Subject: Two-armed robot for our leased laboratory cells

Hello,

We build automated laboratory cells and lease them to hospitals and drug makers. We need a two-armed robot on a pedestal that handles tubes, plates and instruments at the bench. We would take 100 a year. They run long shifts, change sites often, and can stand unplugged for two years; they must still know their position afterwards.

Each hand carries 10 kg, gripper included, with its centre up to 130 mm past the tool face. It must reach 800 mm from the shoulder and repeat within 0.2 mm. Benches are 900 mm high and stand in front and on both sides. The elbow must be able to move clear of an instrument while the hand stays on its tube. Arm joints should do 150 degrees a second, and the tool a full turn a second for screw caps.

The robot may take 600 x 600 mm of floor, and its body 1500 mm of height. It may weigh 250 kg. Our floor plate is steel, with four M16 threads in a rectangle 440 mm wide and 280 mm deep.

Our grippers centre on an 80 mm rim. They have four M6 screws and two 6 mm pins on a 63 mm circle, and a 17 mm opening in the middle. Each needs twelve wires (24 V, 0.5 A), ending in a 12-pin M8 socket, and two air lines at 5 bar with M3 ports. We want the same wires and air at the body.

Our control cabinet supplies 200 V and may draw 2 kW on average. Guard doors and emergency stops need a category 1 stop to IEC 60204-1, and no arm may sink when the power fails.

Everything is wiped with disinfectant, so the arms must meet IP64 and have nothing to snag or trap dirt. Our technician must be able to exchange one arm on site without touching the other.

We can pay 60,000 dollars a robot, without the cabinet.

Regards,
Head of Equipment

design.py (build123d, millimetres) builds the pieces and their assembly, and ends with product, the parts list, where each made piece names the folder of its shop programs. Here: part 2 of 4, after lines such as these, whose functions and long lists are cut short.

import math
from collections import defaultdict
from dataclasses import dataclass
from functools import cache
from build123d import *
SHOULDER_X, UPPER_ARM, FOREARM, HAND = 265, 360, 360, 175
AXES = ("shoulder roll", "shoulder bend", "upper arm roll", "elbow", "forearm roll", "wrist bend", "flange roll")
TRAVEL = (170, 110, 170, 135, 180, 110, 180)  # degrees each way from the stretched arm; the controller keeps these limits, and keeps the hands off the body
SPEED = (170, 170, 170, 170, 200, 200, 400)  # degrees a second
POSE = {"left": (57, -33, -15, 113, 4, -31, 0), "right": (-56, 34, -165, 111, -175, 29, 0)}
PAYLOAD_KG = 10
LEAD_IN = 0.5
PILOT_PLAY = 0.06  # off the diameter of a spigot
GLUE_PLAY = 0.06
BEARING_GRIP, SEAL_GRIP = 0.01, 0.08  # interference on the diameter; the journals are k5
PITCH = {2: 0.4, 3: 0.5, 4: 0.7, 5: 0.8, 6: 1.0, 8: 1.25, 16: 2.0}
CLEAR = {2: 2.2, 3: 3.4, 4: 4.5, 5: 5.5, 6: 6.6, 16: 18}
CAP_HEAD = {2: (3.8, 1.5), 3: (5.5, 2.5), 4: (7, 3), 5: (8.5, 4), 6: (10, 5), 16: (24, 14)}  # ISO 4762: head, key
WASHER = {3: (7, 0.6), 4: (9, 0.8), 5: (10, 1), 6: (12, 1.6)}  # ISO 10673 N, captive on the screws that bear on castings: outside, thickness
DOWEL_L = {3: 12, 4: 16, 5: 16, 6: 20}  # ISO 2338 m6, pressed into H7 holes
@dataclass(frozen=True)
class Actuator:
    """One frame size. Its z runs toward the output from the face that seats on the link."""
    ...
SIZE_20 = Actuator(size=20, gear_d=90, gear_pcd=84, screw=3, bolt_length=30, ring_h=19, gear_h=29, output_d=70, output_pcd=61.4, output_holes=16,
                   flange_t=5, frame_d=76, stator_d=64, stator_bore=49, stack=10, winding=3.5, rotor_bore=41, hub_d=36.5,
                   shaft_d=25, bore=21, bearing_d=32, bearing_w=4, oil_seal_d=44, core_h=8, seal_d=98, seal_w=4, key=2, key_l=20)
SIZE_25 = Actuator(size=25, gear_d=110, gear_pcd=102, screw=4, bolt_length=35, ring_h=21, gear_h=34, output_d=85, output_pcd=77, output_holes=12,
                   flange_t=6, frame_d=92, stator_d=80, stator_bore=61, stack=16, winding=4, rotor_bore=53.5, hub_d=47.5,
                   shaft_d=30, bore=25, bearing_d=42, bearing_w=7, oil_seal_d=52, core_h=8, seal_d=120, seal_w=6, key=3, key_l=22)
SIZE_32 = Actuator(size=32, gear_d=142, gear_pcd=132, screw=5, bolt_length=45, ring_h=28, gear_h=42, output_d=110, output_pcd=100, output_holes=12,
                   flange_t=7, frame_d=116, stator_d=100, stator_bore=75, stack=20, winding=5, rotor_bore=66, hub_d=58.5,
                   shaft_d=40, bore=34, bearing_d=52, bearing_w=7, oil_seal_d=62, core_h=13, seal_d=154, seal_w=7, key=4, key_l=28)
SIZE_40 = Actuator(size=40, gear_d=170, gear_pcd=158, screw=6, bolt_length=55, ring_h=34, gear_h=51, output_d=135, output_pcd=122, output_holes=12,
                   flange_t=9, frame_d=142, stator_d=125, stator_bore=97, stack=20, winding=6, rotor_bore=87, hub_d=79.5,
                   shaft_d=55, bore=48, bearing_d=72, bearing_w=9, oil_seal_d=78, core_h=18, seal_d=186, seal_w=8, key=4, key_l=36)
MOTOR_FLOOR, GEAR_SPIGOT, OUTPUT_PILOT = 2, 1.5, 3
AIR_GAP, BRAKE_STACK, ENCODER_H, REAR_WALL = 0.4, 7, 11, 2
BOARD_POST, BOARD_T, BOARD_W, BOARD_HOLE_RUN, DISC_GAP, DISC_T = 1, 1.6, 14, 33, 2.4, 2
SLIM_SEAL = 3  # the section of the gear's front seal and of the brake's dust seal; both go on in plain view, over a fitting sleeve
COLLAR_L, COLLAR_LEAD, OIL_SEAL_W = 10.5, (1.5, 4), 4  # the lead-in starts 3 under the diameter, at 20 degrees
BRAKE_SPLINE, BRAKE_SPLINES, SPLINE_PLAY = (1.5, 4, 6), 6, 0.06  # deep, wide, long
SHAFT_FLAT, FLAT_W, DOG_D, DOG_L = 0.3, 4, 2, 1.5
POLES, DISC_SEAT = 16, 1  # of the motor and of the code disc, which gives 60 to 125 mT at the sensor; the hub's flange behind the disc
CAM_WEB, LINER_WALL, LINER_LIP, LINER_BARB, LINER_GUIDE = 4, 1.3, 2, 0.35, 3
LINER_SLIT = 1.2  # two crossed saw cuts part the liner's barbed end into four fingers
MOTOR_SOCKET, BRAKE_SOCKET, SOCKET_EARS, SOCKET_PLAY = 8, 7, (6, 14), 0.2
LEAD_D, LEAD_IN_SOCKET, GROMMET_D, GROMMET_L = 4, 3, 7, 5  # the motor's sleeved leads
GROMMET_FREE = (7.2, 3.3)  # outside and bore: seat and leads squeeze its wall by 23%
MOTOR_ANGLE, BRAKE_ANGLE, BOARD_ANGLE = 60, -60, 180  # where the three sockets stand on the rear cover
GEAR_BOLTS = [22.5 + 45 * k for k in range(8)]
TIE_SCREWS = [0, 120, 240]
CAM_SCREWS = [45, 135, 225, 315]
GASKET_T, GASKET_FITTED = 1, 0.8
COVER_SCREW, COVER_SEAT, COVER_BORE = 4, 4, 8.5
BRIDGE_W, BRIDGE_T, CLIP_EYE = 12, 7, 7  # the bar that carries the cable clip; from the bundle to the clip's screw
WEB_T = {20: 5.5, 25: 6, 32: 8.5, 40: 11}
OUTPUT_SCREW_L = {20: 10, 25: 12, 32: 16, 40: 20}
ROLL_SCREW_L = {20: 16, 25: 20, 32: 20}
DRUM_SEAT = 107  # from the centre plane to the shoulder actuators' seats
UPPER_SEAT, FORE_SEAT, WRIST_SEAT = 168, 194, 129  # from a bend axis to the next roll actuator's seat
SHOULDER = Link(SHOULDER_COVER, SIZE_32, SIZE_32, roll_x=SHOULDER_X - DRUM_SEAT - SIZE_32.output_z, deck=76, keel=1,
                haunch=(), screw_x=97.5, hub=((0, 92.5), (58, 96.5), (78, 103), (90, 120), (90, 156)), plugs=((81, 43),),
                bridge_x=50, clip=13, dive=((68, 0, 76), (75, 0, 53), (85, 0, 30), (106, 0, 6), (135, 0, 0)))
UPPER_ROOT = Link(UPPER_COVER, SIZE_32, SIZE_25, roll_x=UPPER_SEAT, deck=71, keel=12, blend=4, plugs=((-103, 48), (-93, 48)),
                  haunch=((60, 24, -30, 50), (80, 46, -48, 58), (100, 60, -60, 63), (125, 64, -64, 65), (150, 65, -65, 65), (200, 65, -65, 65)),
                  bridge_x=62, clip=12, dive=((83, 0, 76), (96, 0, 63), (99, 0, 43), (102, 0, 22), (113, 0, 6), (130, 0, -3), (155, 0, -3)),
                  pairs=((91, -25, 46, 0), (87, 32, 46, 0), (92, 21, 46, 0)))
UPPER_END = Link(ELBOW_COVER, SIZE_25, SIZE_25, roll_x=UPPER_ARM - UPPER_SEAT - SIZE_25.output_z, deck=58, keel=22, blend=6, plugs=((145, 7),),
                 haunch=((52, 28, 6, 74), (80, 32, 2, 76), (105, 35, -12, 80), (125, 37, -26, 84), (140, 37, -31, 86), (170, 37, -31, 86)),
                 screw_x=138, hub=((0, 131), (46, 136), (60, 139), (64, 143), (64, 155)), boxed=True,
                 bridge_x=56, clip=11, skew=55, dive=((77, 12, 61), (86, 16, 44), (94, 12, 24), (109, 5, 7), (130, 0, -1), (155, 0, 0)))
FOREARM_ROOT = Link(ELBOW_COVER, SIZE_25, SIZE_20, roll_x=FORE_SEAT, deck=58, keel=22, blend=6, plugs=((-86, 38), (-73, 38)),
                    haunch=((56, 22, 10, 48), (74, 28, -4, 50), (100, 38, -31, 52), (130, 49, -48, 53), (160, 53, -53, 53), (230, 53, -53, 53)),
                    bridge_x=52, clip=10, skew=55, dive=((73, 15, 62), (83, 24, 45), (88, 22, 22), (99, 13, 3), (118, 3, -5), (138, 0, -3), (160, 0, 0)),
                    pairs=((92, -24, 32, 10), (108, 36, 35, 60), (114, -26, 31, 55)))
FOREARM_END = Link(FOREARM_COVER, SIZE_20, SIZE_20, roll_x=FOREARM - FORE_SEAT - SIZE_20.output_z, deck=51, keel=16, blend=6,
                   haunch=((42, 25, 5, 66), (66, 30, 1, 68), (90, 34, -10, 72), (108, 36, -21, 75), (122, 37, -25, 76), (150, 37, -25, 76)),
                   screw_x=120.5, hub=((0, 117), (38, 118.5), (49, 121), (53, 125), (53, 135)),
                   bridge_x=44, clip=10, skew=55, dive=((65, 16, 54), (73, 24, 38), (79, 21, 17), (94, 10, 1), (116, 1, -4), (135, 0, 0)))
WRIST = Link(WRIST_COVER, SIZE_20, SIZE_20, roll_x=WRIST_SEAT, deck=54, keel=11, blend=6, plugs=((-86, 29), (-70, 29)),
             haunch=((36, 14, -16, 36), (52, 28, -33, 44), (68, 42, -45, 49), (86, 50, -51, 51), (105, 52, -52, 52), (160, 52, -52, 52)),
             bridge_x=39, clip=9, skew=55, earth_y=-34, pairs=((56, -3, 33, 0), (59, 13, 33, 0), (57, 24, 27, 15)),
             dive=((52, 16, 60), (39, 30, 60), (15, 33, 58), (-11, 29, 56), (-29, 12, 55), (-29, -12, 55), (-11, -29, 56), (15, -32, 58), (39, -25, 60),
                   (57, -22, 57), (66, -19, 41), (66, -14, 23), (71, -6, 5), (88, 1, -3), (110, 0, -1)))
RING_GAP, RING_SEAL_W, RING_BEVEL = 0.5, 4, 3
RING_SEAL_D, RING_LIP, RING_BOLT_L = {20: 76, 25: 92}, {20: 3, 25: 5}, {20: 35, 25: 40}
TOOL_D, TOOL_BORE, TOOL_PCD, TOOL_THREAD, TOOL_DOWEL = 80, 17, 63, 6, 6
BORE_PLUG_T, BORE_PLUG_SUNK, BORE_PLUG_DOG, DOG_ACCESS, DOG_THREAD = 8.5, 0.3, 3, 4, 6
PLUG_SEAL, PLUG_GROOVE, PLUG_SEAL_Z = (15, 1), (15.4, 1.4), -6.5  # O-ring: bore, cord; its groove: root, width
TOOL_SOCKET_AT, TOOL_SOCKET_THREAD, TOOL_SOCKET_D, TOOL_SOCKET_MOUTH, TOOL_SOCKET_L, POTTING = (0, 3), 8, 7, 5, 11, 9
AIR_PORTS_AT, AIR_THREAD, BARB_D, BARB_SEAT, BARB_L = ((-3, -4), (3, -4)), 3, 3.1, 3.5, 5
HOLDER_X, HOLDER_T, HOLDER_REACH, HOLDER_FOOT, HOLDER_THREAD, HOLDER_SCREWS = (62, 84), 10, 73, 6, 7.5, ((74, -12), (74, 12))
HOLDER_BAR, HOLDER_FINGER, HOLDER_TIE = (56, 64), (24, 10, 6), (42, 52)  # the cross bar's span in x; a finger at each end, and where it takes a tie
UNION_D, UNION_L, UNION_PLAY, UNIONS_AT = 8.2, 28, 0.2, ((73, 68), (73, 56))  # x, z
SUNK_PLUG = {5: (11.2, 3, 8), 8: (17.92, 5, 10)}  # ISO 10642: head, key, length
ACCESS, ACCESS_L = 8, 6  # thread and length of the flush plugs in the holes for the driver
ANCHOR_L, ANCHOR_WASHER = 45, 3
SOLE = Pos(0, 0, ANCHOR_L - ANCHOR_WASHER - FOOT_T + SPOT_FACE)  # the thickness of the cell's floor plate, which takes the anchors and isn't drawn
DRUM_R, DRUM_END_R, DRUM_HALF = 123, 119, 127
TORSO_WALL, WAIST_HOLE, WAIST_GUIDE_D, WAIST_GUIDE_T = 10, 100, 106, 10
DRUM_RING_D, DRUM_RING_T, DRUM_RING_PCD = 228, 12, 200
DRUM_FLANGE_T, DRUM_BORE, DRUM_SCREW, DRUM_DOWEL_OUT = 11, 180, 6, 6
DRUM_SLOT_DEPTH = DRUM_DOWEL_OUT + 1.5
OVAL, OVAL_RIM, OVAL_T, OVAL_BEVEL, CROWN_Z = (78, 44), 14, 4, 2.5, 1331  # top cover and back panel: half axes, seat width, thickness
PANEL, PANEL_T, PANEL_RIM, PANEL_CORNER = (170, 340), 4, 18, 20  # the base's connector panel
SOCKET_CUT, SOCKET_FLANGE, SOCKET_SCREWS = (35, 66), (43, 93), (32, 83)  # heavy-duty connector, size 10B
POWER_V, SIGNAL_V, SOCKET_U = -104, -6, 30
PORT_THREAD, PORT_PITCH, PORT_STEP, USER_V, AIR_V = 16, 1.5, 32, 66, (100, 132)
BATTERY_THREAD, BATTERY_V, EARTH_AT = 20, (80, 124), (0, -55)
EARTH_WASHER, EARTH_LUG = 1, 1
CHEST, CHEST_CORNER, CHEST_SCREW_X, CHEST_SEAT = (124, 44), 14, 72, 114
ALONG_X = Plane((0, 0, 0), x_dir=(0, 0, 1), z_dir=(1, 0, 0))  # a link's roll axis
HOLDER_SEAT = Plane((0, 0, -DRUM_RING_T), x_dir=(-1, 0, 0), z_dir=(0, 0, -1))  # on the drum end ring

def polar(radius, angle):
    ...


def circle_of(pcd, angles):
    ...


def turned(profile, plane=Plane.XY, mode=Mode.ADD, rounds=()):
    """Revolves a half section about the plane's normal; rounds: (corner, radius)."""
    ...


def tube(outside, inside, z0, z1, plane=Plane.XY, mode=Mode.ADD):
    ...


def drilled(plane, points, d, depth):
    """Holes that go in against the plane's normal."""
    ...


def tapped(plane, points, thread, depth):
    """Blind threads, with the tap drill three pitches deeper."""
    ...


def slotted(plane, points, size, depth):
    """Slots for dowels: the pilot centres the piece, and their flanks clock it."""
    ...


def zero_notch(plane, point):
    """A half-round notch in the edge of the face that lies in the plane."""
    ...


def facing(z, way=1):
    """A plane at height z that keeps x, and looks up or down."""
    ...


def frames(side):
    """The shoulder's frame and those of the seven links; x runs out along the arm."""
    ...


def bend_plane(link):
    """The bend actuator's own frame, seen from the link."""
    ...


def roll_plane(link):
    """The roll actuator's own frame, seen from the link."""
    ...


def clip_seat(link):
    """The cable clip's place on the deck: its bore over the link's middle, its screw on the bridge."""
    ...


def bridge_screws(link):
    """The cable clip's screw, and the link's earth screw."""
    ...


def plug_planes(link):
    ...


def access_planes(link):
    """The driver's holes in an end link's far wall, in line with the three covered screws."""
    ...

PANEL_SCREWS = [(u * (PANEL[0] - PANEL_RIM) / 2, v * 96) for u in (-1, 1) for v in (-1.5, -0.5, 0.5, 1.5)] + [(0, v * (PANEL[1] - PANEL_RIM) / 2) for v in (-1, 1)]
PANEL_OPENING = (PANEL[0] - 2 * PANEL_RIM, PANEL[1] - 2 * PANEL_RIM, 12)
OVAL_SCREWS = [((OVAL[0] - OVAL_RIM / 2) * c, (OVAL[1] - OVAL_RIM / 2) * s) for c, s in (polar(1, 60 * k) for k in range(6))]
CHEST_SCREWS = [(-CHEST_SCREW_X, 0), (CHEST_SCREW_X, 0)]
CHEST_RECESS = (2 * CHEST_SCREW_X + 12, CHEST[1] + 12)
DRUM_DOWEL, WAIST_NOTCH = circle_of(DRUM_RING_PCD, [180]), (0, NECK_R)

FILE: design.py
TOOL_T = HAND - WRIST_SEAT - SIZE_20.output_z
TOOL_THREADS, TOOL_DOWELS = circle_of(TOOL_PCD, (45, 135, 225, 315)), circle_of(TOOL_PCD, (0, 180))
BORE_PLUG = Pos(0, 0, TOOL_T - BORE_PLUG_SUNK)
PLUG_DOG = Plane((0, -TOOL_BORE / 2, -BORE_PLUG_DOG), x_dir=(1, 0, 0), z_dir=(0, -1, 0))  # where a dog-point screw from the flange's rim enters the plug


def tool_flange_section():
    r, pilot, guide = TOOL_D / 2, (SIZE_20.output_d + PILOT_PLAY) / 2, SIZE_20.guide_d / 2
    return [(r, -OUTPUT_PILOT, LEAD_IN), (r, TOOL_T, 1), (TOOL_BORE / 2, TOOL_T, 1), (TOOL_BORE / 2, LINER_GUIDE), (guide, LINER_GUIDE), (guide, 0, LEAD_IN),
            (pilot, 0), (pilot, -OUTPUT_PILOT, LEAD_IN)]


def make_tool_flange():
    with BuildPart() as part:
        turned(tool_flange_section())
        drilled(facing(TOOL_T), SIZE_20.bend_screws, CLEAR[3], TOOL_T)
        drilled(facing(TOOL_T), SIZE_20.bend_screws, 6, TOOL_T - WEB_T[20])
        drilled(facing(TOOL_T), TOOL_THREADS, TOOL_THREAD, TOOL_T)
        drilled(facing(TOOL_T), TOOL_DOWELS, TOOL_DOWEL, TOOL_T)
        slotted(facing(0, -1), SIZE_20.output_dowels, SIZE_20.dowel_slot, SIZE_20.output_slot_depth)
        rim, wall = Plane(BORE_PLUG * Location(PLUG_DOG)), (TOOL_D - TOOL_BORE) / 2
        drilled(rim.offset(wall), [(0, 0)], DOG_ACCESS, wall - DOG_THREAD)
        drilled(rim.offset(wall), [(0, 0)], 3, wall + 1)
        zero_notch(facing(TOOL_T), (TOOL_D / 2, 0))
    return part.part


def bore_plug_section(groove=True):
    r, root, half = (TOOL_BORE - PILOT_PLAY) / 2, PLUG_GROOVE[0] / 2, PLUG_GROOVE[1] / 2
    walls = [(r, PLUG_SEAL_Z - half), (root, PLUG_SEAL_Z - half), (root, PLUG_SEAL_Z + half), (r, PLUG_SEAL_Z + half)]
    return [(0, -BORE_PLUG_T), (r, -BORE_PLUG_T, 0.3), *(walls if groove else []), (r, 0, 0.3), (0, 0)]


def make_bore_plug():
    with BuildPart() as part:
        turned(bore_plug_section())
        drilled(Plane.XY, [TOOL_SOCKET_AT], TOOL_SOCKET_D, BORE_PLUG_T)
        drilled(Plane.XY, [TOOL_SOCKET_AT], TOOL_SOCKET_THREAD, TOOL_SOCKET_MOUTH)
        drilled(Plane.XY, AIR_PORTS_AT, AIR_BORE, BORE_PLUG_T)
        drilled(Plane.XY, AIR_PORTS_AT, AIR_THREAD, BARB_SEAT)
        drilled(facing(BARB_SEAT - BORE_PLUG_T), AIR_PORTS_AT, BARB_D, BARB_SEAT)
        drilled(PLUG_DOG, [(0, 0)], DOG_D + 0.05, DOG_L + 0.5)
    return part.part


def drum_ring_section():
    r, top = DRUM_RING_D / 2 - 0.05, DRUM_HALF - DRUM_SEAT - 1
    return [(r, -DRUM_RING_T, 1), (r, top, LEAD_IN), (r - 3, top), (r - 7, 0), (SIZE_32.frame_d / 2, 0, LEAD_IN), (SIZE_32.frame_d / 2, -DRUM_RING_T, LEAD_IN)]


def make_drum_end_ring():
    screws = circle_of(DRUM_RING_PCD, GEAR_BOLTS)
    with BuildPart() as part:
        turned(drum_ring_section())
        drilled(Plane.XY, circle_of(SIZE_32.gear_pcd, GEAR_BOLTS), SIZE_32.screw, DRUM_RING_T)
        drilled(Plane.XY, screws, CLEAR[DRUM_SCREW], DRUM_RING_T)
        drilled(Plane.XY, screws, 11, DRUM_SCREW)
        slotted(Plane.XY, SIZE_32.clock, SIZE_32.dowel_slot, SIZE_32.clock_slot_depth)
        slotted(facing(-DRUM_RING_T, -1), DRUM_DOWEL, SIZE_32.dowel_slot, DRUM_SLOT_DEPTH)
        tapped(HOLDER_SEAT, HOLDER_SCREWS, COVER_SCREW, HOLDER_THREAD)
        zero_notch(Plane.XY, SHOULDER.roll_notch)
    return part.part


def waist_guide_section():
    """It closes the torso's wide hole down to the waist liner's far end, with a flared mouth for the harnesses."""
    rim, body, guide, step = (WAIST_GUIDE_D - GLUE_PLAY) / 2, WAIST_HOLE / 2 - 1.5, SIZE_40.guide_d / 2, LINER_GUIDE
    return [(rim, 0.2, 0.3), (rim, step, 0.3), (body, step), (body, WAIST_GUIDE_T, LEAD_IN), (guide + 6, WAIST_GUIDE_T), (guide + 2, WAIST_GUIDE_T - 2), (guide, step + 1), (guide, 0.2, LEAD_IN)]


def make_waist_guide():
    with BuildPart() as part:
        turned(waist_guide_section())
    return part.part


def make_line_holder():  # it carries the arm's two air unions, and a tie on each side of the arm's plugs
    (low, high), (under, over), standing = HOLDER_X, HOLDER_BAR, (Align.MIN, Align.CENTER, Align.MIN)
    with BuildPart() as part:
        with Locations((low, 0, 0)):
            Box(high - low, 2 * HOLDER_SCREWS[1][1] + 12, HOLDER_FOOT, align=standing)
            Box(high - low, HOLDER_T, HOLDER_REACH + HOLDER_FINGER[2] / 2, align=standing)
        fillet(part.edges().filter_by(Axis.X).group_by(Axis.Z)[1].sort_by(Axis.Y)[1:3], 2)
        with BuildSketch(facing(HOLDER_REACH)) as bar:
            with Locations((under, 0)):
                Rectangle(over - under, 2 * HOLDER_TIE[1] + HOLDER_FINGER[1], align=(Align.MIN, Align.CENTER))
                with GridLocations(0, 2 * HOLDER_TIE[1], 1, 2):
                    Rectangle(*HOLDER_FINGER[:2], align=(Align.MAX, Align.CENTER))
            fillet(bar.vertices(), 3)
        extrude(amount=HOLDER_FINGER[2] / 2, both=True)
        drilled(Plane.XZ.offset(HOLDER_T / 2), UNIONS_AT, UNION_D + UNION_PLAY, HOLDER_T)
        drilled(facing(HOLDER_FOOT), HOLDER_SCREWS, CLEAR[COVER_SCREW], HOLDER_FOOT)
    return part.part


CHEST_BAR, CHEST_PROUD, CHEST_SCREW_SEAT = (CHEST_RECESS[0] - 1, CHEST_RECESS[1] - 1, 10), DRUM_R - CHEST_SEAT + GASKET_FITTED, 6
CHEST_BOSS, CHEST_THREAD = (CHEST[0] - 0.3, CHEST[1] - 0.3), 6.5


def make_chest_plate():
    with BuildPart() as part:
        with BuildSketch():  # the flange behind the wall
            SlotOverall(*CHEST_BAR[:2])
        extrude(amount=-CHEST_BAR[2])
        with BuildSketch():
            RectangleRounded(*CHEST_BOSS, CHEST_CORNER)
        extrude(amount=CHEST_PROUD)
        chamfer(part.edges().group_by(Axis.Z)[-1], 1)
        tapped(Plane.XY, CHEST_SCREWS, COVER_SCREW, CHEST_THREAD)
    return part.part


def make_chest_gasket():
    with BuildPart() as part:
        with BuildSketch():
            SlotOverall(*CHEST_BAR[:2])
            RectangleRounded(CHEST[0] + 0.4, CHEST[1] + 0.4, CHEST_CORNER, mode=Mode.SUBTRACT)
            with Locations(*CHEST_SCREWS):
                Circle(CLEAR[COVER_SCREW] / 2, mode=Mode.SUBTRACT)
        extrude(amount=GASKET_T)
    return part.part


PORT_ROW = [-PORT_STEP, 0, PORT_STEP]
BASE_SOCKETS = [(u, v) for u in (-SOCKET_U, SOCKET_U) for v in (POWER_V, SIGNAL_V)]
SOCKET_HOLES = [(u * SOCKET_SCREWS[0] / 2, v * SOCKET_SCREWS[1] / 2) for u in (-1, 1) for v in (-1, 1)]
BASE_PORTS = [(u - PORT_STEP / 2, v) for v in (USER_V, *AIR_V) for u in PORT_ROW]
BATTERIES = [(1.5 * PORT_STEP, v) for v in BATTERY_V]


def oval_plate(thickness, ports=(), open_middle=False):
    with BuildPart() as part:
        with BuildSketch():
            Ellipse(*OVAL)
            with Locations(*OVAL_SCREWS):
                Circle(CLEAR[COVER_SCREW] / 2, mode=Mode.SUBTRACT)
            for u in ports:
                with Locations((u, 0)):
                    Circle(PORT_THREAD / 2, mode=Mode.SUBTRACT)
            if open_middle:
                Ellipse(OVAL[0] - OVAL_RIM, OVAL[1] - OVAL_RIM, mode=Mode.SUBTRACT)
        extrude(amount=thickness)
    return part.part


def make_top_cover():
    with BuildPart() as part:
        add(oval_plate(OVAL_T))
        chamfer(part.faces().sort_by(Axis.Z)[-1].outer_wire().edges(), OVAL_BEVEL)
    return part.part


def make_media_panel():
    return oval_plate(OVAL_T, PORT_ROW)


def make_oval_gasket():
    return oval_plate(GASKET_T, open_middle=True)


def make_base_panel():
    with BuildPart() as part:
        with BuildSketch():
            RectangleRounded(*PANEL, PANEL_CORNER)
            with Locations(*BASE_SOCKETS):
                RectangleRounded(*SOCKET_CUT, 2, mode=Mode.SUBTRACT)
                with Locations(*SOCKET_HOLES):
                    Circle(COVER_SCREW / 2, mode=Mode.SUBTRACT)
        extrude(amount=PANEL_T)
        for points, d in ((PANEL_SCREWS, CLEAR[COVER_SCREW]), (BASE_PORTS, PORT_THREAD), (BATTERIES, BATTERY_THREAD), ([EARTH_AT], COVER_SCREW)):
            drilled(facing(PANEL_T), points, d, PANEL_T)
    return part.part


def make_base_gasket():
    with BuildPart() as part:
        with BuildSketch():
            RectangleRounded(*PANEL, PANEL_CORNER)
            RectangleRounded(*PANEL_OPENING, mode=Mode.SUBTRACT)
            with Locations(*PANEL_SCREWS):
                Circle(CLEAR[COVER_SCREW] / 2, mode=Mode.SUBTRACT)
        extrude(amount=GASKET_T)
    return part.part


# ================================================================ actuator pieces
def motor_frame_section(a, pocket=True):
    pilot, spigot, stator = (a.frame_d - PILOT_PLAY) / 2, (a.output_d - PILOT_PLAY) / 2, (a.stator_d + GLUE_PLAY) / 2
    web, seat, lip = a.flange_t + GEAR_SPIGOT, a.bearing_d / 2, a.bearing_d / 2 - 1.2
    winding_room = [(a.hub_d / 2, a.hub_back), (a.hub_d / 2, MOTOR_FLOOR), (a.stator_d / 2 - 1.5, MOTOR_FLOOR), (a.stator_d / 2 - 1.5, a.stack_front), (stator, a.stack_front)]
    seal, rim = a.oil_seal_d / 2, a.seal_rim
    seal_housing = [(seal + 1.7, web), (seal + 1.7, rim, 0.3), (seal, rim, LEAD_IN), (seal, a.oil_seal_z), (seal - 1.5, a.oil_seal_z), (seal - 1.5, a.hub_front)]
    return [(pilot - 0.3, a.frame_back, LEAD_IN), (pilot - 0.3, -9), (pilot, -8), (pilot, 0), (a.gear_d / 2 - 0.2, 0, 0.2), (a.gear_d / 2 - 0.2, a.flange_t, 0.2),
            (spigot, a.flange_t), (spigot, web, 0.3), *seal_housing, (seat, a.hub_front, 0.3), (seat, a.bearing_z),
            (lip, a.bearing_z), (lip, a.hub_back), *(winding_room if pocket else [(stator, a.hub_back)]), (stator, a.frame_back, 0.3)]


def stator_screw_plane(a):
    """The stator's skin, where a set screw's dog point enters a hole and clocks the leads."""
    return Plane((a.stator_d / 2, 0, a.stack_back + 1.8), z_dir=(1, 0, 0))


def make_motor_frame(a):
    with BuildPart() as part:
        turned(motor_frame_section(a))
        drilled(facing(a.flange_t), circle_of(a.gear_pcd, GEAR_BOLTS), CLEAR[a.screw], a.flange_t)
        slotted(facing(a.flange_t), a.clock, a.dowel_slot, a.flange_t)
        tapped(facing(a.frame_back, -1), circle_of(a.tie_pcd, TIE_SCREWS), 3, 7.5)
        drilled(stator_screw_plane(a).offset(9), [(0, 0)], 3, 10)
    return part.part


def bearing_spacer_section(a):
    """It parts the bearings' outer rings."""
    r, bore = (a.bearing_d - GLUE_PLAY) / 2, a.bearing_d / 2 - (1.5 if a.size == 20 else 2)
    return [(r, 0, 0.3), (r, a.spacer_l, 0.3), (bore, a.spacer_l, 0.2), (bore, 0, 0.2)]


def make_bearing_spacer(a):
    with BuildPart() as part:
        turned(bearing_spacer_section(a))
    return part.part


def motor_shaft_section(a, grinding=0):
    r, slip, end, nose = a.shaft_d / 2, a.shaft_d / 2 - 0.02, a.disc_z - DISC_T - 0.5, a.cam_pilot / 2 + grinding
    journal, track, (rise, run) = r + BEARING_GRIP / 2 + grinding, a.collar_d / 2 + grinding, COLLAR_LEAD
    return [(slip, end, 0.4), (slip, a.bearing_z - 1), (journal, a.bearing_z), (journal, a.hub_front), (r + 1.2, a.hub_front), (r + 1.2, a.collar_z, 0.4),
            (track, a.collar_z, 0.3), (track, a.cam_z - run), (a.collar_d / 2 - rise, a.cam_z), (nose, a.cam_z), (nose, a.cam_z + 3.5, 0.3),
            (a.bore / 2, a.cam_z + 3.5, 0.3), (a.bore / 2, end, 0.3)]


def key_plane(a):
    return Plane(((a.shaft_d - a.key) / 2, 0, a.brake_front), x_dir=(0, 0, 1), z_dir=(1, 0, 0))


def make_motor_shaft(a):
    with BuildPart() as part:
        turned(motor_shaft_section(a))
        tapped(facing(a.cam_z), circle_of(a.cam_pcd, CAM_SCREWS), 3, 5)
        with BuildSketch(key_plane(a)):
            SlotOverall(a.key_l, a.key)
        extrude(amount=a.key, mode=Mode.SUBTRACT)
        with Locations(set_screw_plane(a)):
            Box(FLAT_W, a.shaft_d, SHAFT_FLAT, align=(Align.CENTER, Align.CENTER, Align.MIN), mode=Mode.SUBTRACT)
    return part.part


def keyway_top(a):
    return (a.shaft_d + a.key) / 2 + 0.2


def keyway(a):
    Box(keyway_top(a), a.key + 0.02, 200, align=(Align.MIN, Align.CENTER, Align.CENTER), mode=Mode.SUBTRACT)

def rotor_yoke_section(a, pocket=True):
    r, seat, cup, collar = a.shaft_d / 2, (a.rotor_bore - GLUE_PLAY) / 2, a.hub_d / 2 + 0.5, a.rotor_bore / 2 + 1.5
    hub_room = [(cup, a.hub_back - 1), (r + 1.2, a.hub_back - 1), (r + 1.2, a.bearing_z)]
    return [(r + 4, a.brake_front, 0.3), (r + 4, a.stack_back - 1.5), (collar, a.stack_back - 1.5, 0.3), (collar, a.stack_back), (seat, a.stack_back),
            (seat, a.stack_front, 0.4), (cup, a.stack_front, 0.3), *(hub_room if pocket else [(cup, a.bearing_z)]), (r, a.bearing_z, 0.3), (r, a.brake_front, 0.3)]


def make_rotor_yoke(a):
    with BuildPart() as part:
        turned(rotor_yoke_section(a))
        keyway(a)
    return part.part


def encoder_hub_section(a):
    r, seat = a.shaft_d / 2, a.disc_z - DISC_T
    return [(r + 6, seat - DISC_SEAT, 0.3), (r + 6, seat), (r + 3.5 - GLUE_PLAY / 2, seat), (r + 3.5 - GLUE_PLAY / 2, a.brake_back + 0.5, 0.3), (r, a.brake_back + 0.5, 0.3), (r, seat - DISC_SEAT, 0.3)]


def set_screw_plane(a):
    """The flat on the shaft, in line with the key, on which the code wheel's set screw bears."""
    return Plane((a.shaft_d / 2 - SHAFT_FLAT, 0, a.brake_back - 2.5), x_dir=(0, 0, 1), z_dir=(1, 0, 0))


def make_encoder_hub(a):
    with BuildPart() as part:
        turned(encoder_hub_section(a))
        drilled(set_screw_plane(a).offset(4), [(0, 0)], 3, 6)
    return part.part


def encoder_window_r(a):
    return a.board_r + 2


def rear_windows(a):
    """Radius, angle, radial and tangential size of the windows for the motor, brake and encoder plugs."""
    return [(a.lead_r, MOTOR_ANGLE, MOTOR_SOCKET + 2 * SOCKET_PLAY, 11), (a.lead_r, BRAKE_ANGLE, 9, 10), (encoder_window_r(a), BOARD_ANGLE, 9, 14)]


def rear_cover_section(a):
    r = a.frame_d / 2 - 0.3
    return [(r, a.back, LEAD_IN), (r, a.brake_back, 0.3), (a.stator_d / 2, a.brake_back, 0.3), (a.stator_d / 2, a.back + REAR_WALL),
            (a.bore / 2, a.back + REAR_WALL), (a.bore / 2, a.back, 0.3)]


def make_rear_cover(a):
    with BuildPart() as part:
        turned(rear_cover_section(a))
        drilled(facing(a.brake_back), circle_of(a.tie_pcd, TIE_SCREWS), CLEAR[3], ENCODER_H)
        with BuildSketch(facing(a.back)):
            for radius, angle, deep, wide in rear_windows(a):
                with Locations(polar(radius, angle)):
                    RectangleRounded(deep, wide, 2.2, rotation=angle)
        extrude(amount=REAR_WALL, mode=Mode.SUBTRACT)
    return part.part


def liner_groove(a):
    """Radius and both walls of the groove that snaps into the rear cover."""
    return (a.bore - PILOT_PLAY) / 2, a.back, a.back + REAR_WALL + 0.1


def liner_section(a, groove=True):
    (seat, _, catch), r, barb = liner_groove(a), a.liner_d / 2, a.bore / 2 + LINER_BARB
    mouth, tip = a.back - LINER_LIP, a.output_z + LINER_GUIDE - 0.5
    return [(r + 4, mouth, LEAD_IN), (r + 4, a.back), *([(seat, a.back), (seat, catch), (barb, catch)] if groove else [(barb, a.back)]), (barb, catch + 0.2),
            (r, catch + 1.5), (r, tip, 0.3), (r - LINER_WALL, tip, 0.6), (r - LINER_WALL, mouth, 1.8)]


def make_liner(a):
    with BuildPart() as part:
        turned(liner_section(a))
        with Locations((0, 0, a.back - LINER_LIP)), PolarLocations(0, 2, angular_range=180):
            Box(2 * a.liner_d, LINER_SLIT, a.liner_slit_l, align=(Align.CENTER, Align.CENTER, Align.MIN), mode=Mode.SUBTRACT)
    return part.part


def board_holes(a):
    turn = math.degrees(BOARD_HOLE_RUN / a.board_r)
    return [polar(a.board_r, BOARD_ANGLE + way * turn) for way in (-1, 1)]


def board_span(a):
    return math.degrees((BOARD_HOLE_RUN + 4.5) / a.board_r)


def make_encoder_board(a):
    with BuildPart() as part:
        with BuildSketch(Plane.XZ.rotated((0, 0, BOARD_ANGLE - board_span(a)))), Locations((a.board_r, BOARD_T / 2)):
            Rectangle(BOARD_W, BOARD_T)
        revolve(axis=Axis.Z, revolution_arc=2 * board_span(a))
        drilled(facing(BOARD_T), board_holes(a), CLEAR[2], BOARD_T)
    return part.part


# ================================================================ bought units
def lead_plane(a):
    """The line of the motor's leads, from the brake's back."""
    return Plane((*polar(a.lead_r, MOTOR_ANGLE), a.brake_back), x_dir=(*polar(1, MOTOR_ANGLE), 0), z_dir=(0, 0, 1))


def make_motor_socket():  # it takes the leads' contacts once the brake is on; the brake's back bears the plug's push, the rear cover its pull on the ears
    down = (Align.CENTER, Align.CENTER, Align.MAX)
    with BuildPart() as part:
        Box(MOTOR_SOCKET, MOTOR_SOCKET, ENCODER_H, align=down)
        Box(*SOCKET_EARS, ENCODER_H - REAR_WALL - SOCKET_PLAY, align=down)
        with Locations(facing(-ENCODER_H, -1)):
            Box(6.7, 6.2, 6.2, align=down, mode=Mode.SUBTRACT)
        drilled(Plane.XY, [(0, 0)], LEAD_D, LEAD_IN_SOCKET)
    return part.part


def make_lead_grommet():  # it shuts the brake's dust off from the encoder
    r, bore = (d / 2 for d in GROMMET_FREE)
    with BuildPart() as part:
        turned([(r, 0), (r, GROMMET_L, LEAD_IN), (bore, GROMMET_L, LEAD_IN), (bore, 0)])
    return part.part


def make_stator(a):
    r, bore = a.stator_d / 2, a.stator_bore / 2
    front, back = a.stack_front + a.winding, a.stack_back - a.winding
    with BuildPart() as part:
        turned([(r, a.stack_back), (r, a.stack_front), (r - 2.5, a.stack_front), (r - 2.5, front, 1), (bore + 0.5, front, 1), (bore + 0.5, a.stack_front), (bore, a.stack_front),
                (bore, a.stack_back), (bore + 0.5, a.stack_back), (bore + 0.5, back, 1), (r - 2.5, back, 1), (r - 2.5, a.stack_back)])
        tube(LEAD_D, 0, -LEAD_IN_SOCKET, back + 1.5 - a.brake_back, lead_plane(a))
        drilled(stator_screw_plane(a), [(0, 0)], DOG_D + 0.05, DOG_L + 0.5)
    return part.part


def make_rotor_magnets(a):
    with BuildPart() as part:
        tube(a.stator_bore - 2 * AIR_GAP, a.rotor_bore, a.stack_back, a.stack_front)
    return part.part


def make_brake_body(a):  # side plate, armature and field core
    pilot, r, bore, slot = a.stator_d / 2 - PILOT_PLAY / 2, a.frame_d / 2 - 0.3, a.shaft_d / 2 + 4.5, a.lead_r - 5
    with BuildPart() as part:
        turned([(bore, a.brake_front), (pilot, a.brake_front, LEAD_IN), (pilot, a.frame_back), (r, a.frame_back), (r, a.brake_back), (pilot, a.brake_back), (pilot, a.board_z),
                (pilot - 0.6, a.board_z), (pilot - 0.6, a.brake_back), (bore, a.brake_back), (bore, a.brake_front - 4.1), (slot, a.brake_front - 4.1), (slot, a.brake_front - 1.9), (bore, a.brake_front - 1.9)])
        tube(a.brake_hub_d + 2 * SLIM_SEAL, 0, a.brake_back, a.brake_back + SLIM_SEAL, mode=Mode.SUBTRACT)
        tube(LEAD_D + 1, 0, 0, a.core_h + BRAKE_STACK, lead_plane(a), Mode.SUBTRACT)
        turned([(0, 0), (GROMMET_D / 2 + 0.3, 0), (GROMMET_D / 2, LEAD_IN), (GROMMET_D / 2, GROMMET_L), (0, GROMMET_L)], lead_plane(a), Mode.SUBTRACT)
        with Locations(facing(a.board_z)), Locations(*board_holes(a)):
            Cylinder(2.2, BOARD_POST, align=(Align.CENTER, Align.CENTER, Align.MIN))
        drilled(facing(a.board_z, -1), board_holes(a), 2, 5.5)
        drilled(facing(a.frame_back), circle_of(a.tie_pcd, TIE_SCREWS), CLEAR[3], a.core_h)
        with Locations(Pos(*polar(a.lead_r, BRAKE_ANGLE), a.back) * Rot(0, 0, BRAKE_ANGLE)):  # the coil's keyed socket, flush with the rear cover
            Box(BRAKE_SOCKET, BRAKE_SOCKET, ENCODER_H, align=(Align.CENTER, Align.CENTER, Align.MIN))
            Box(4.7, 6, 4.7, align=(Align.CENTER, Align.CENTER, Align.MIN), mode=Mode.SUBTRACT)
    return part.part


def brake_splines(a, play, z, length, mode):
    deep, wide, _ = BRAKE_SPLINE
    with Locations((0, 0, z)), PolarLocations(a.brake_hub_d / 2 - deep + play, BRAKE_SPLINES, 180 / BRAKE_SPLINES):
        Box(deep + 1, wide - play, length, align=(Align.MIN, Align.CENTER, Align.MAX), mode=mode)


def make_brake_hub(a):
    with BuildPart() as part:
        r, back = a.brake_hub_d / 2, a.brake_back + 0.5
        turned([(a.shaft_d / 2, back), (r, back, LEAD_IN), (r, a.brake_front), (a.shaft_d / 2, a.brake_front, 0.3)])
        brake_splines(a, 0, a.brake_front, BRAKE_SPLINE[2], Mode.SUBTRACT)
        keyway(a)
    return part.part


def make_brake_disc(a):  # it floats on the hub's splines, and so finds its own running gap
    with BuildPart() as part:
        tube(2 * a.lead_r - 11, a.brake_hub_d + SPLINE_PLAY, a.brake_front - 4, a.brake_front - 2)
        brake_splines(a, SPLINE_PLAY, a.brake_front - 2, 2, Mode.ADD)
    return part.part


def make_gear_ring(a):  # hat-shaped flexible spline on the crossed-roller bearing's outer ring
    r, spline, race, hat = a.output_d / 2, a.spline_d / 2, a.flange_t + a.ring_h / 2 + 2, a.flange_t + 2
    with BuildPart() as part:
        turned([(r, a.flange_t), (a.gear_d / 2, a.flange_t), (a.gear_d / 2, a.ring_z, 0.2), (r + 0.2, a.ring_z), (r + 0.2, race + 3), (r + 3.2, race), (r + 0.2, race - 3),
                (r + 0.2, hat + 0.8), (spline, hat + 0.8), (spline, a.output_z - 4.5), (spline - 0.8, a.output_z - 4.5), (spline - 0.8, hat), (r, hat)])
        drilled(facing(a.ring_z), circle_of(a.gear_pcd, GEAR_BOLTS), CLEAR[a.screw], a.ring_h)
        drilled(facing(a.flange_t, -1), a.clock, a.screw, a.clock_out + 0.5)
    return part.part


def output_threads(a):
    return circle_of(a.output_pcd, [360 / a.output_holes * k for k in range(a.output_holes)])


def make_gear_output(a):  # circular spline and inner ring
    r, spline, race, nose = a.output_d / 2, a.spline_d / 2 + 0.2, a.flange_t + a.ring_h / 2 + 2, a.nose_d / 2 + 0.2
    with BuildPart() as part:
        turned([(spline + 2, a.flange_t + 4), (r, a.flange_t + 4), (r, race - 3.1), (r + 3.1, race), (r, race + 3.1), (r, a.output_z, LEAD_IN), (nose, a.output_z),
                (nose, a.output_z - 3.5), (spline, a.output_z - 3.5), (spline, a.cam_z - 1), (spline + 2, a.cam_z - 3)])
        drilled(facing(a.output_z), [(0, 0)], a.nose_d + 2 * SLIM_SEAL, SLIM_SEAL)
        drilled(facing(a.output_z), output_threads(a), a.screw, 2 * a.screw)
        drilled(facing(a.output_z), a.output_dowels, a.screw, a.dowel_l - a.dowel_out)
    return part.part


def make_wave_generator(a):
    r, nose = a.spline_d / 2 - 0.9, a.nose_d / 2
    with BuildPart() as part:
        turned([(a.bore / 2 + 1.5, a.cam_z), (r, a.cam_z, LEAD_IN), (r, a.cam_z + 8, LEAD_IN), (nose, a.cam_z + 8), (nose, a.output_z - 0.5, LEAD_IN), (nose - 1.7, a.output_z - 0.5),
                (nose - 1.7, a.cam_z + CAM_WEB), (a.bore / 2 + 1.5, a.cam_z + CAM_WEB)])
        drilled(facing(a.cam_z + CAM_WEB), circle_of(a.cam_pcd, CAM_SCREWS), CLEAR[3], CAM_WEB)
    return part.part


def bearing_ring(a, seat_d, way):
    """One ring of a deep-groove bearing; the ball track is drawn as a ridge."""
    track, middle = (a.shaft_d + a.bearing_d) / 4 + way * 0.03, a.bearing_w / 2
    with BuildPart() as part:
        turned([(seat_d / 2, 0, 0.2), (seat_d / 2, a.bearing_w, 0.2), (track, a.bearing_w), (track, middle + 1), (track + 0.8, middle), (track, middle - 1), (track, 0)])
    return part.part


def make_bearing_outer(a):
    return bearing_ring(a, a.bearing_d, 1)


def make_bearing_inner(a):
    return bearing_ring(a, a.shaft_d, -1)


def make_lip_seal(shaft_d, d, width):  # slim seals made to order; free, the lip is 1 smaller and the rim 0.3 larger than as fitted here
    r, lip = (d + SEAL_GRIP) / 2, (shaft_d - SEAL_GRIP) / 2
    with BuildPart() as part:
        turned([(r, 0), (r, width), (r - 1, width), (r - 1, 1), (lip + 1.4, 1), (lip + 1.2, width - 0.5), (lip, width - 1), (lip, width - 1.6), (lip + 0.6, 0)])
    return part.part


def make_slim_seal(shaft_d):
    return make_lip_seal(shaft_d, shaft_d + 2 * SLIM_SEAL, SLIM_SEAL)


def make_rotor_key(a):
    with BuildPart() as part:
        with BuildSketch():
            SlotOverall(a.key_l, a.key)
        extrude(amount=a.key)
    return part.part


def make_code_disc(a):
    with BuildPart() as part:
        tube(a.disc_d, a.shaft_d + 7, a.disc_z - DISC_T, a.disc_z)
    return part.part


def make_dowel(d):
    with BuildPart() as part:
        turned([(0, 0), (d / 2, 0, d / 10), (d / 2, DOWEL_L[d], d / 10), (0, DOWEL_L[d])])
    return part.part


CLIP_BAND, CLIP_TAB = 1.2, 1.6


def make_cable_clip(d):
    with BuildPart() as part:
        Box(9, d / 2 + 12, CLIP_TAB, align=(Align.CENTER, Align.MIN, Align.MIN))
        loop = Plane((0, 0, d / 2 + CLIP_BAND), x_dir=(0, 1, 0), z_dir=(1, 0, 0))
        tube(d + 2 * CLIP_BAND - 0.2, 0, -4.5, 4.5, loop)
        tube(d, 0, -5, 5, loop, Mode.SUBTRACT)
        drilled(facing(CLIP_TAB), [(0, d / 2 + CLIP_EYE)], CLEAR[4], CLIP_TAB)
    return part.part


def hexagon_socket(top, key, depth):
    with BuildSketch(facing(top)) as hexagon:
        RegularPolygon(key / 2, 6, major_radius=False)
    extrude(hexagon.sketch, amount=-depth, mode=Mode.SUBTRACT)


def make_cap_screw(thread, length):
    head, key = CAP_HEAD[thread]
    with BuildPart() as part:
        turned([(0, -length), (thread / 2, -length), (thread / 2, 0), (head / 2, 0), (head / 2, thread, thread / 10), (0, thread)])
        hexagon_socket(thread, key, 0.55 * thread)
    return part.part


def make_washer_screw(thread, length):
    with BuildPart() as part:
        add(make_cap_screw(thread, length))
        tube(WASHER[thread][0], 0, -WASHER[thread][1], 0)
    return part.part


def make_button_screw(length):
    with BuildPart() as part:
        turned([(0, -length), (2, -length), (2, 0), (3.8, 0), (3.8, 0.35), (3.45, 0.9), (1.7, 2.2), (0, 2.2)])
        hexagon_socket(2.2, 2.5, 1.5)
    return part.part


def make_sunk_plug(thread):  # two M5 fill and vent the grease behind each bend joint's seal, an M8 blanks the thread for a lifting eye
    head, key, length = SUNK_PLUG[thread]
    with BuildPart() as part:
        turned([(0, -length), (thread / 2, -length), (thread / 2, (thread - head) / 2), (head / 2, 0), (0, 0)])
        hexagon_socket(0, key, 0.4 * thread)
    return part.part


def make_set_screw(thread, length, dog=False):
    r = thread / 2
    point = [(DOG_D / 2, -length), (DOG_D / 2, DOG_L - length), (r, DOG_L - length)] if dog else [(r, -length, 0.7 * PITCH[thread])]
    with BuildPart() as part:
        turned([(0, -length), *point, (r, 0), (0, 0)])
        hexagon_socket(0, r, 0.4 * thread)
    return part.part


def make_anchor_washer():
    with BuildPart() as part:
        tube(30, 17, 0, ANCHOR_WASHER)
    return part.part


def make_earth_washer():
    with BuildPart() as part:
        tube(8, 4.3, 0, EARTH_WASHER)
    return part.part


SOCKET_TAIL, PORT_TAIL, BATTERY_TAIL = 14, 18, 48
HOSE_D, AIR_BORE, AIR_BAR = 4, 2.5, 5  # the user's air lines


def make_base_socket():
    with BuildPart() as part:
        with BuildSketch():
            RectangleRounded(*SOCKET_FLANGE, 4)
        extrude(amount=4)
        with BuildSketch():
            RectangleRounded(SOCKET_FLANGE[0], 73, 4)
        extrude(amount=28)
        with BuildSketch():
            RectangleRounded(SOCKET_CUT[0] - 1, SOCKET_CUT[1] - 1, 2)
        extrude(amount=-SOCKET_TAIL)
        with BuildSketch(facing(28)):
            RectangleRounded(*SOCKET_CUT, 2)
        extrude(amount=-14, mode=Mode.SUBTRACT)
        drilled(facing(4), SOCKET_HOLES, CLEAR[4], 4)
    return part.part


def panel_port(mouth_d, height, passage=0):
    with BuildPart() as part:
        with BuildSketch():
            RegularPolygon(11, 6, major_radius=False)
        extrude(amount=6)
        tube(20, 0, 0, height)
        tube(PORT_THREAD, 0, -8, 0)
        tube(13, 0, -PORT_TAIL, 0)
        drilled(facing(height), [(0, 0)], mouth_d, 8)
        if passage:
            drilled(facing(height), [(0, 0)], passage, height + PORT_TAIL)
    return part.part


def make_user_socket():
    return panel_port(15, 16)


def make_air_port():
    return panel_port(8, 12, AIR_BORE)


def make_plug_seal():
    with BuildPart() as part:
        Torus((TOOL_BORE + PLUG_GROOVE[0]) / 4, PLUG_SEAL[1] / 2)
    return part.part


def make_tool_socket():  # a sealed contact carrier with a shell in which the wires are potted; the coupling thread is the plug's
    nose, r, back = 2.7, TOOL_SOCKET_D / 2 - GLUE_PLAY / 2, -TOOL_SOCKET_L - POTTING
    with BuildPart() as part:
        turned([(0, -TOOL_SOCKET_L), (r - 0.4, -TOOL_SOCKET_L), (r - 0.4, back), (r, back), (r, -TOOL_SOCKET_MOUTH, 0.3), (nose, -TOOL_SOCKET_MOUTH), (nose, 0, 0.3), (0, 0)])
        drilled(Plane.XY, circle_of(3.7, range(0, 360, 40)) + circle_of(1.3, range(0, 360, 120)), 0.6, 4)
    return part.part


def make_hose_barb():
    r = (BARB_D + SEAL_GRIP / 2) / 2
    with BuildPart() as part:
        turned([(r, BARB_SEAT, 0.1), (r, 2 - BARB_L), (r + 0.2, 2 - BARB_L), (r - 0.15, -BARB_L), (AIR_BORE / 2, -BARB_L), (AIR_BORE / 2, BARB_SEAT)])
    return part.part


def make_air_union():
    with BuildPart() as part:
        turned([(1.5, 0), (UNION_D / 2, 0), (UNION_D / 2, UNION_L / 2, LEAD_IN), (2, UNION_L / 2), (2, 1), (1.5, 1)])
        mirror(about=Plane.XY)
    return part.part


def make_encoder_battery():  # the cell is changed from outside, under the holder's screw cap
    with BuildPart() as part:
        with BuildSketch():
            RegularPolygon(12, 6, major_radius=False)
        extrude(amount=5)
        turned([(0, -BATTERY_TAIL), (8.75, -BATTERY_TAIL, 1), (8.75, -8), (BATTERY_THREAD / 2, -8), (BATTERY_THREAD / 2, 6), (11.5, 6), (11.5, 17, 1), (0, 17)])
        with Locations((0, 0, 17)):
            Box(14, 2, 3, mode=Mode.SUBTRACT)
    return part.part


# ================================================================ putting it together
@dataclass(frozen=True)
class Drive:
    """Ratings at the joint follow from the motor's torque, the ratio and 70% efficiency; peaks are the gear's."""
    frame: Actuator
    gear: str
    ratio: int
    rated: float
    peak: float
    mm2: float  # the motor's four wires
    amps: float


WAIST_DRIVE = Drive(SIZE_40, "Waist gear", 120, 360, 600, 0.5, 4.2)
SHOULDER_DRIVE = Drive(SIZE_32, "Shoulder gear", 120, 250, 400, 0.34, 3.5)
ELBOW_DRIVE = Drive(SIZE_25, "Elbow gear", 120, 125, 200, 0.25, 1.8)
WRIST_DRIVE = Drive(SIZE_20, "Wrist gear", 100, 42, 82, 0.14, 0.9)
FLANGE_DRIVE = Drive(SIZE_20, "Flange gear", 50, 21, 56, 0.14, 0.9)
ARM_DRIVES = (SHOULDER_DRIVE, SHOULDER_DRIVE, ELBOW_DRIVE, ELBOW_DRIVE, WRIST_DRIVE, WRIST_DRIVE, FLANGE_DRIVE)
# link, its name, the name of its cover
ARM_LINKS = ((SHOULDER, "Shoulder link", "Shoulder"), (UPPER_ROOT, "Upper arm root", "Upper arm"), (UPPER_END, "Upper arm end", "Elbow"),
             (FOREARM_ROOT, "Forearm root", "Elbow"), (FOREARM_END, "Forearm end", "Forearm"), (WRIST, "Wrist housing", "Wrist"))
ARM_RINGS = {2: "Upper arm ring", 4: "Forearm ring", 6: "Wrist ring"}

places, bodies = defaultdict(list), defaultdict(list)
joins, joints, couples, drives, tools, order, closing, harnesses, flows = ([] for _ in range(9))


def spot(place, x=0, y=0, z=0):
    return [round(v, 3) for v in (SOLE * place * Pos(x, y, z)).position]


def way(place, x=0, y=0, z=0):
    return [round(v, 6) for v in (place * Pos(x, y, z)).position - place.position]


def copy_of(piece, place, body):
    places[piece].append(SOLE * place)
    bodies[body].append(f"{piece}-{len(places[piece])}")
    return bodies[body][-1]


def put(copies, place, travel, z=1):
    """A step: the copies come in along the place's z."""
    return {"put": [copies] if isinstance(copies, str) else copies, "from": way(place, z=z), "travel": travel}


def screwed(piece, place, points, z, body, up=1, beyond=()):
    """A step that drives a pattern of screws whose heads bear at height z; beyond: the rest of their way in."""
    copies = [copy_of(piece, place * Pos(x, y, z) * Rot(0 if up > 0 else 180, 0, 0), body) for x, y in points]
    free = int(piece.rpartition("x")[2]) + 3
    return {"put": copies, "path": [way(place, z=up * free), *beyond]} if beyond else put(copies, place, free, up)


def aside(name, steps, place, travel, z=1):
    """Steps that build a group beside the robot, and bring it in."""
    return [{"group": name, "steps": steps}, put("@" + name, place, travel, z)]


def dowel(a):
    return f"Dowel {a.screw}x{a.dowel_l}"


def actuator(axis, drive, at, turned_to, parent, child, travel, pose, speed):
    """Builds one hollow actuator, seats it in its link, and lists its joint. Returns the copies that are wired."""
    a, rotor = drive.frame, f"{axis} rotor"
    frame, spacer, oil_seal, stator, brake, dust_seal, board, cover, liner = (copy_of(f"{piece} {a.size}", at * Pos(0, 0, z) * Rot(flip, 0, 0), parent) for piece, z, flip in (
        ("Motor frame", 0, 0), ("Bearing spacer", a.spacer_z, 0), ("Oil seal", a.oil_seal_z, 0), ("Stator", 0, 0), ("Brake body", 0, 0),
        ("Dust seal", a.brake_back, 0), ("Encoder board", a.board_z, 180), ("Rear cover", 0, 0), ("Bore liner", 0, 0)))
    shaft, yoke, magnets, brake_hub, lining, hub, disc = (copy_of(f"{piece} {a.size}", at, rotor) for piece in (
        "Motor shaft", "Rotor yoke", "Rotor magnets", "Brake hub", "Brake disc", "Encoder hub", "Code disc"))
    grommet, socket = (copy_of(piece, at * Location(lead_plane(a)), parent) for piece in ("Lead grommet", "Motor socket"))
    bearings = [[copy_of(f"Bearing outer ring {a.size}", at * Pos(0, 0, z), parent), copy_of(f"Bearing inner ring {a.size}", at * Pos(0, 0, z), rotor)]
                for z in (a.bearing_z, a.hub_front - a.bearing_w)]
    key = copy_of(f"Rotor key {a.size}", at * Location(key_plane(a)), rotor)
    set_screw = copy_of("Set screw M3x3", at * Location(set_screw_plane(a).offset(3)), rotor)
    stator_screw = copy_of("Dog screw M3x6", at * Location(stator_screw_plane(a).offset(6 - DOG_L)), parent)
    gear = [copy_of(f"{drive.gear} flexspline", at, parent), copy_of(f"{drive.gear} output", turned_to, child), copy_of(f"{drive.gear} wave generator", at, rotor)]
    front_seal = copy_of(f"Front seal {a.size}", turned_to * Location(facing(a.output_z, -1)), child)
    clock = copy_of(dowel(a), at * Pos(*a.clock[0], -a.clock_out), parent)
    dowels = [copy_of(dowel(a), turned_to * Pos(x, y, a.output_z + a.dowel_out - a.dowel_l), child) for x, y in a.output_dowels]
    radial = at * Location(ALONG_X)
    order.extend(aside(f"{axis} actuator", [
        {"put": [frame]}, put(bearings[0], at, 60), put(spacer, at, 50),
        *aside(f"{axis} shaft", [{"put": [shaft]}, put(bearings[1], at, 100, -1)], at, 110),
        put(oil_seal, at, 20),  # back first over the collar's lead-in, in plain view; it is renewed with only the gear off
        put(key, radial, 4), *aside(rotor, [{"put": [yoke]}, put(magnets, at, 30)], at, 70, -1), put(stator, at, 80, -1), put(stator_screw, radial, 12),
        put([brake, lining, brake_hub], at, 60, -1), put(dust_seal, at, 15, -1), put(grommet, at, 15, -1), put(socket, at, 15, -1),
        put(board, at, 20, -1), screwed("Screw M2x6", at, board_holes(a), a.board_z - BOARD_T, parent, -1),
        *aside(f"{axis} code wheel", [{"put": [hub]}, put(disc, at, 12)], at, 20, -1), put(set_screw, radial, 6),
        put(cover, at, 20, -1), screwed(f"Screw M3x{ENCODER_H + a.core_h + 6}", at, circle_of(a.tie_pcd, TIE_SCREWS), a.back, parent, -1),
        # the loose gear is screwed to the press's jig by its output threads, and then laid on its fixed ring's face, so no dowel's force crosses the rollers
        *aside(f"{axis} gear", [{"put": [gear[1], gear[0], gear[2]]}, put(dowels, at, 20), put(clock, at, 20, -1)], at, 60),
        screwed("Screw M3x8", at, circle_of(a.cam_pcd, CAM_SCREWS), a.cam_z + CAM_WEB, rotor), put(front_seal, at, 10),
        put(liner, at, a.output_z - a.back + 10, -1)], at, 10 - a.back))
    joins.extend([[stator, frame, "glue"], [magnets, yoke, "glue"], [disc, hub, "glue"], [socket, stator, "crimp"], [grommet, brake, "press"], [liner, cover, "snap"],
                  [yoke, shaft, "glue"], [brake_hub, shaft, "glue"], [spacer, frame, "glue"], *([outer, frame, "glue"] for outer, _ in bearings),  # retaining compound
                  [oil_seal, frame, "press"], [dust_seal, brake, "press"], [clock, gear[0], "press"],
                  *([copy, gear[1], "press"] for copy in (front_seal, *dowels)), *([inner, shaft, "press"] for _, inner in bearings)])
    line = {"type": "hinge", "on": parent, "at": spot(at), "axis": way(at, z=1)}
    joints.extend([{"name": axis, "moves": child, "range": [-travel - pose, travel - pose], **line}, {"name": rotor, "moves": rotor, **line}])
    couples.append({"follows": rotor, "drive": axis, "ratio": drive.ratio + 1, "between": [gear[2], gear[1]], "unit": True})
    drives.append({"joint": axis, "by": [stator, magnets], "rated": drive.rated, "peak": drive.peak, "speed": speed, "brake": True})
    return {"drive": drive, "at": at, "sockets": (socket, brake, board), "liner": liner, "axis": axis}


def gear_bolts(a, at, body, ring=False):
    length, z = (RING_BOLT_L[a.size], a.ring_z + RING_LIP[a.size]) if ring else (a.bolt_length, a.ring_z)
    return screwed(f"Screw M{a.screw}x{length}", at, circle_of(a.gear_pcd, GEAR_BOLTS), z, body)


def output_screws(a, at, points, length, grip, body, beyond=()):
    return screwed(f"Washer screw M{a.screw}x{length}", at, points, a.output_z + grip + WASHER[a.screw][1], body, beyond=beyond)


def access_plugs(seats, body):
    return put([copy_of(f"Access plug M{ACCESS}x{ACCESS_L}", seat, body) for seat in seats], seats[0], 25)


def earth_screw(steps, face, body, length=8):
    """Adds the steps for a serrated washer and an earth screw on bare metal. Returns the screw, and the place of the lug between them."""
    lug = face * Pos(0, 0, EARTH_WASHER)
    steps += [put(copy_of("Earth washer", face, body), face, 15), screwed(f"Earth screw M4x{length}", lug, [(0, 0)], EARTH_LUG, body)]
    return steps[-1]["put"][0], lug


def with_seal(casting, a, at, body, guide=()):
    """Steps that press a joint's lip seal into a casting, and set that over the gear."""
    seal = copy_of(f"Joint seal {a.size}", at * Pos(0, 0, a.seal_z), body)
    joins.append([seal, casting, "press"])
    return aside(f"sealed {body}", [{"put": [casting]}, *guide, put(seal, at, 20, -1)], at, a.output_z + 10)


def lid(piece, gasket, place, points, seat, screw, body):
    """Steps that close an opening with a gasket, a cover and its screws."""
    return [put(copy_of(gasket, place * Pos(0, 0, (GASKET_FITTED - GASKET_T) / 2), body), place, 30),
            put(copy_of(piece, place * Pos(0, 0, GASKET_FITTED), body), place, 35), screwed(screw, place, points, GASKET_FITTED + seat, body)]

def build_arm(side, drum_end):
    """One arm, built and wired on a stand from its drum end ring outward, then hoisted into the drum. Returns its harness."""
    frame, parent, wired, clips, clipping = frames(side), "torso", [], [], []
    drum = seat = Location(drum_end)
    end_ring, pin = copy_of("Drum end ring", seat, parent), copy_of(dowel(SIZE_32), seat * Pos(*DRUM_DOWEL[0], DRUM_DOWEL_OUT - DRUM_RING_T - SIZE_32.dowel_l), parent)
    joins.append([pin, "Torso-1", "press"])
    order.append(put(pin, seat, 50))
    first = len(order)
    order.append({"put": [end_ring]})
    holder = line_holder(side, seat * Location(HOLDER_SEAT))
    for k, drive in enumerate(ARM_DRIVES):
        a = drive.frame
        link, name, cover = ARM_LINKS[k] if k < 6 else (None, "Tool flange", None)
        child = f"{side} {name.lower()}"
        if link is None:
            place = frame[7] * Location(ALONG_X.offset(-TOOL_T))
            output = place * Pos(0, 0, -a.output_z)
        else:
            place = frame[k + 1] * Rot(0, 180 if link.hub else 0, 0)
            output = place * Location(roll_plane(link) if link.hub else bend_plane(link))
        wired.append(actuator(f"{side} {AXES[k]}", drive, seat, output, parent, child, TRAVEL[k], POSE[side][k], SPEED[k]))
        if k in ARM_RINGS:
            ring = copy_of(ARM_RINGS[k], seat, parent)
            seal = copy_of(f"Ring seal {a.size}", seat * Pos(0, 0, a.output_z - OUTPUT_PILOT - RING_GAP - RING_SEAL_W), parent)
            joins.append([seal, ring, "press"])
            order.extend([put(ring, seat, 70), put(seal, seat, 20)])
        order.append(gear_bolts(a, seat, parent, k in ARM_RINGS))
        casting = copy_of(name, place, child)
        plugs = [put(copy_of("Blank plug M8x10" if link.hub else "Grease plug M5x8", place * Location(plane), child), place * Location(plane), 12) for plane in plug_planes(link)] if link else []
        order.extend([put(casting, output, 20)] if k in ARM_RINGS else with_seal(casting, a, output, child))
        if link and link.hub:
            for points, beyond in ((a.roll_screws[:3], [way(place, x=30 - link.screw_x), way(place, z=90)]), (a.roll_screws[3:], [way(place, z=-90)])):
                order.append(output_screws(a, output, points, ROLL_SCREW_L[a.size], link.roll_x - link.screw_x, child, beyond))
            order.append(access_plugs([place * Location(plane) for plane in access_planes(link)], child))
        else:
            order.append(output_screws(a, output, a.bend_screws, OUTPUT_SCREW_L[a.size], WEB_T[a.size], child) if link else
                         screwed(f"Screw M{a.screw}x{OUTPUT_SCREW_L[a.size]}", output, a.bend_screws, a.output_z + WEB_T[a.size], child))
        if link:
            deck = place * Pos(0, 0, link.deck)
            clip, (clip_screw, earth) = copy_of(f"Cable clip {link.clip}", place * clip_seat(link), child), bridge_screws(link)
            order.extend(plugs)
            clipping.extend([put(clip, deck, 20), screwed("Button screw M4x8", deck, [clip_screw], CLIP_TAB, child)])
            clips.append((link, place, casting, clip, earth_screw(clipping, deck * Pos(*earth) * Rot(0, 0, 170 if link.hub else 10), child)))
            closing.extend(lid(f"{cover} cover", f"{cover} gasket", deck, link.cover.screws, COVER_SEAT, "Button screw M4x12", child))
            parent, seat = child, place * Location(bend_plane(link) if link.hub else roll_plane(link))
    tools.append({"on": casting, "at": spot(place, z=TOOL_T), "payload_kg": PAYLOAD_KG})
    harness = ArmHarness(side, order[-1]["put"][-1], holder)
    harness.arm(wired, clips, tool_outlet(place * BORE_PLUG, child))
    order[first:] = aside(f"{side} arm", order[first:] + clipping, drum, DRUM_HALF)
    for x, y in circle_of(DRUM_RING_PCD, GEAR_BOLTS):  # with its brake lifted, the shoulder is turned out of the driver's way
        order.append(screwed("Screw M6x16", drum, [(x, y)], -DRUM_SCREW, "torso", beyond=[way(drum, z=25), way(drum, x / 2, y / 2)]))
    return harness


def line_holder(side, seat):
    """The holder and its two air unions. Returns its copy and place, the sign of y toward the chest, and the unions."""
    holder = copy_of("Line holder", seat, "torso")
    unions = [copy_of("Air union", seat * Location(Plane.XZ) * Pos(*at), "torso") for at in UNIONS_AT]
    joins.extend([copy, holder, "glue"] for copy in unions)
    order.extend([*aside(f"{side} line holder", [{"put": [holder]}, put(unions, seat * Location(Plane.XZ), 30)], seat, 30),
                  screwed("Button screw M4x12", seat, HOLDER_SCREWS, HOLDER_FOOT, "torso")])
    return holder, seat, -round(way(seat, y=1)[1]), unions


def tool_outlet(place, body):
    """The plug in the flange. It is wired while the lines are drawn forward; the flange comes off over it."""
    plug, seal, socket = (copy_of(piece, place * at, body) for piece, at in (("Bore plug", Pos()), ("Plug seal", Pos(0, 0, PLUG_SEAL_Z)), ("Tool socket", Pos(*TOOL_SOCKET_AT))))
    barbs = [(copy_of("Hose barb", at, body), at) for at in (place * Pos(x, y, -BORE_PLUG_T) for x, y in AIR_PORTS_AT)]
    dog = place * Location(PLUG_DOG.offset(6 - DOG_L))
    joins.extend([[socket, plug, "glue"], *([barb, plug, "press"] for barb, _ in barbs)])
    order.extend([*aside(f"{body} outlet", [{"put": [plug]}, put([socket, *(barb for barb, _ in barbs)], place, 15, -1), put(seal, place, 15, -1)], place, 20),
                  put(copy_of("Dog screw M3x6", dog, body), dog, TOOL_D / 2)])
    return (socket, place * Pos(*TOOL_SOCKET_AT, -TOOL_SOCKET_L)), barbs


def panel_ports(panel, place, layout, body):
    """Screws sockets, air ports or cell holders into a panel. Returns each one's copy and place."""
    ports = [(copy_of(piece, place * Pos(u, v, 0), body), place * Pos(u, v, 0)) for piece, u, v in layout]
    panel.append(put([copy for copy, _ in ports], place, BATTERY_TAIL + 5))
    return ports
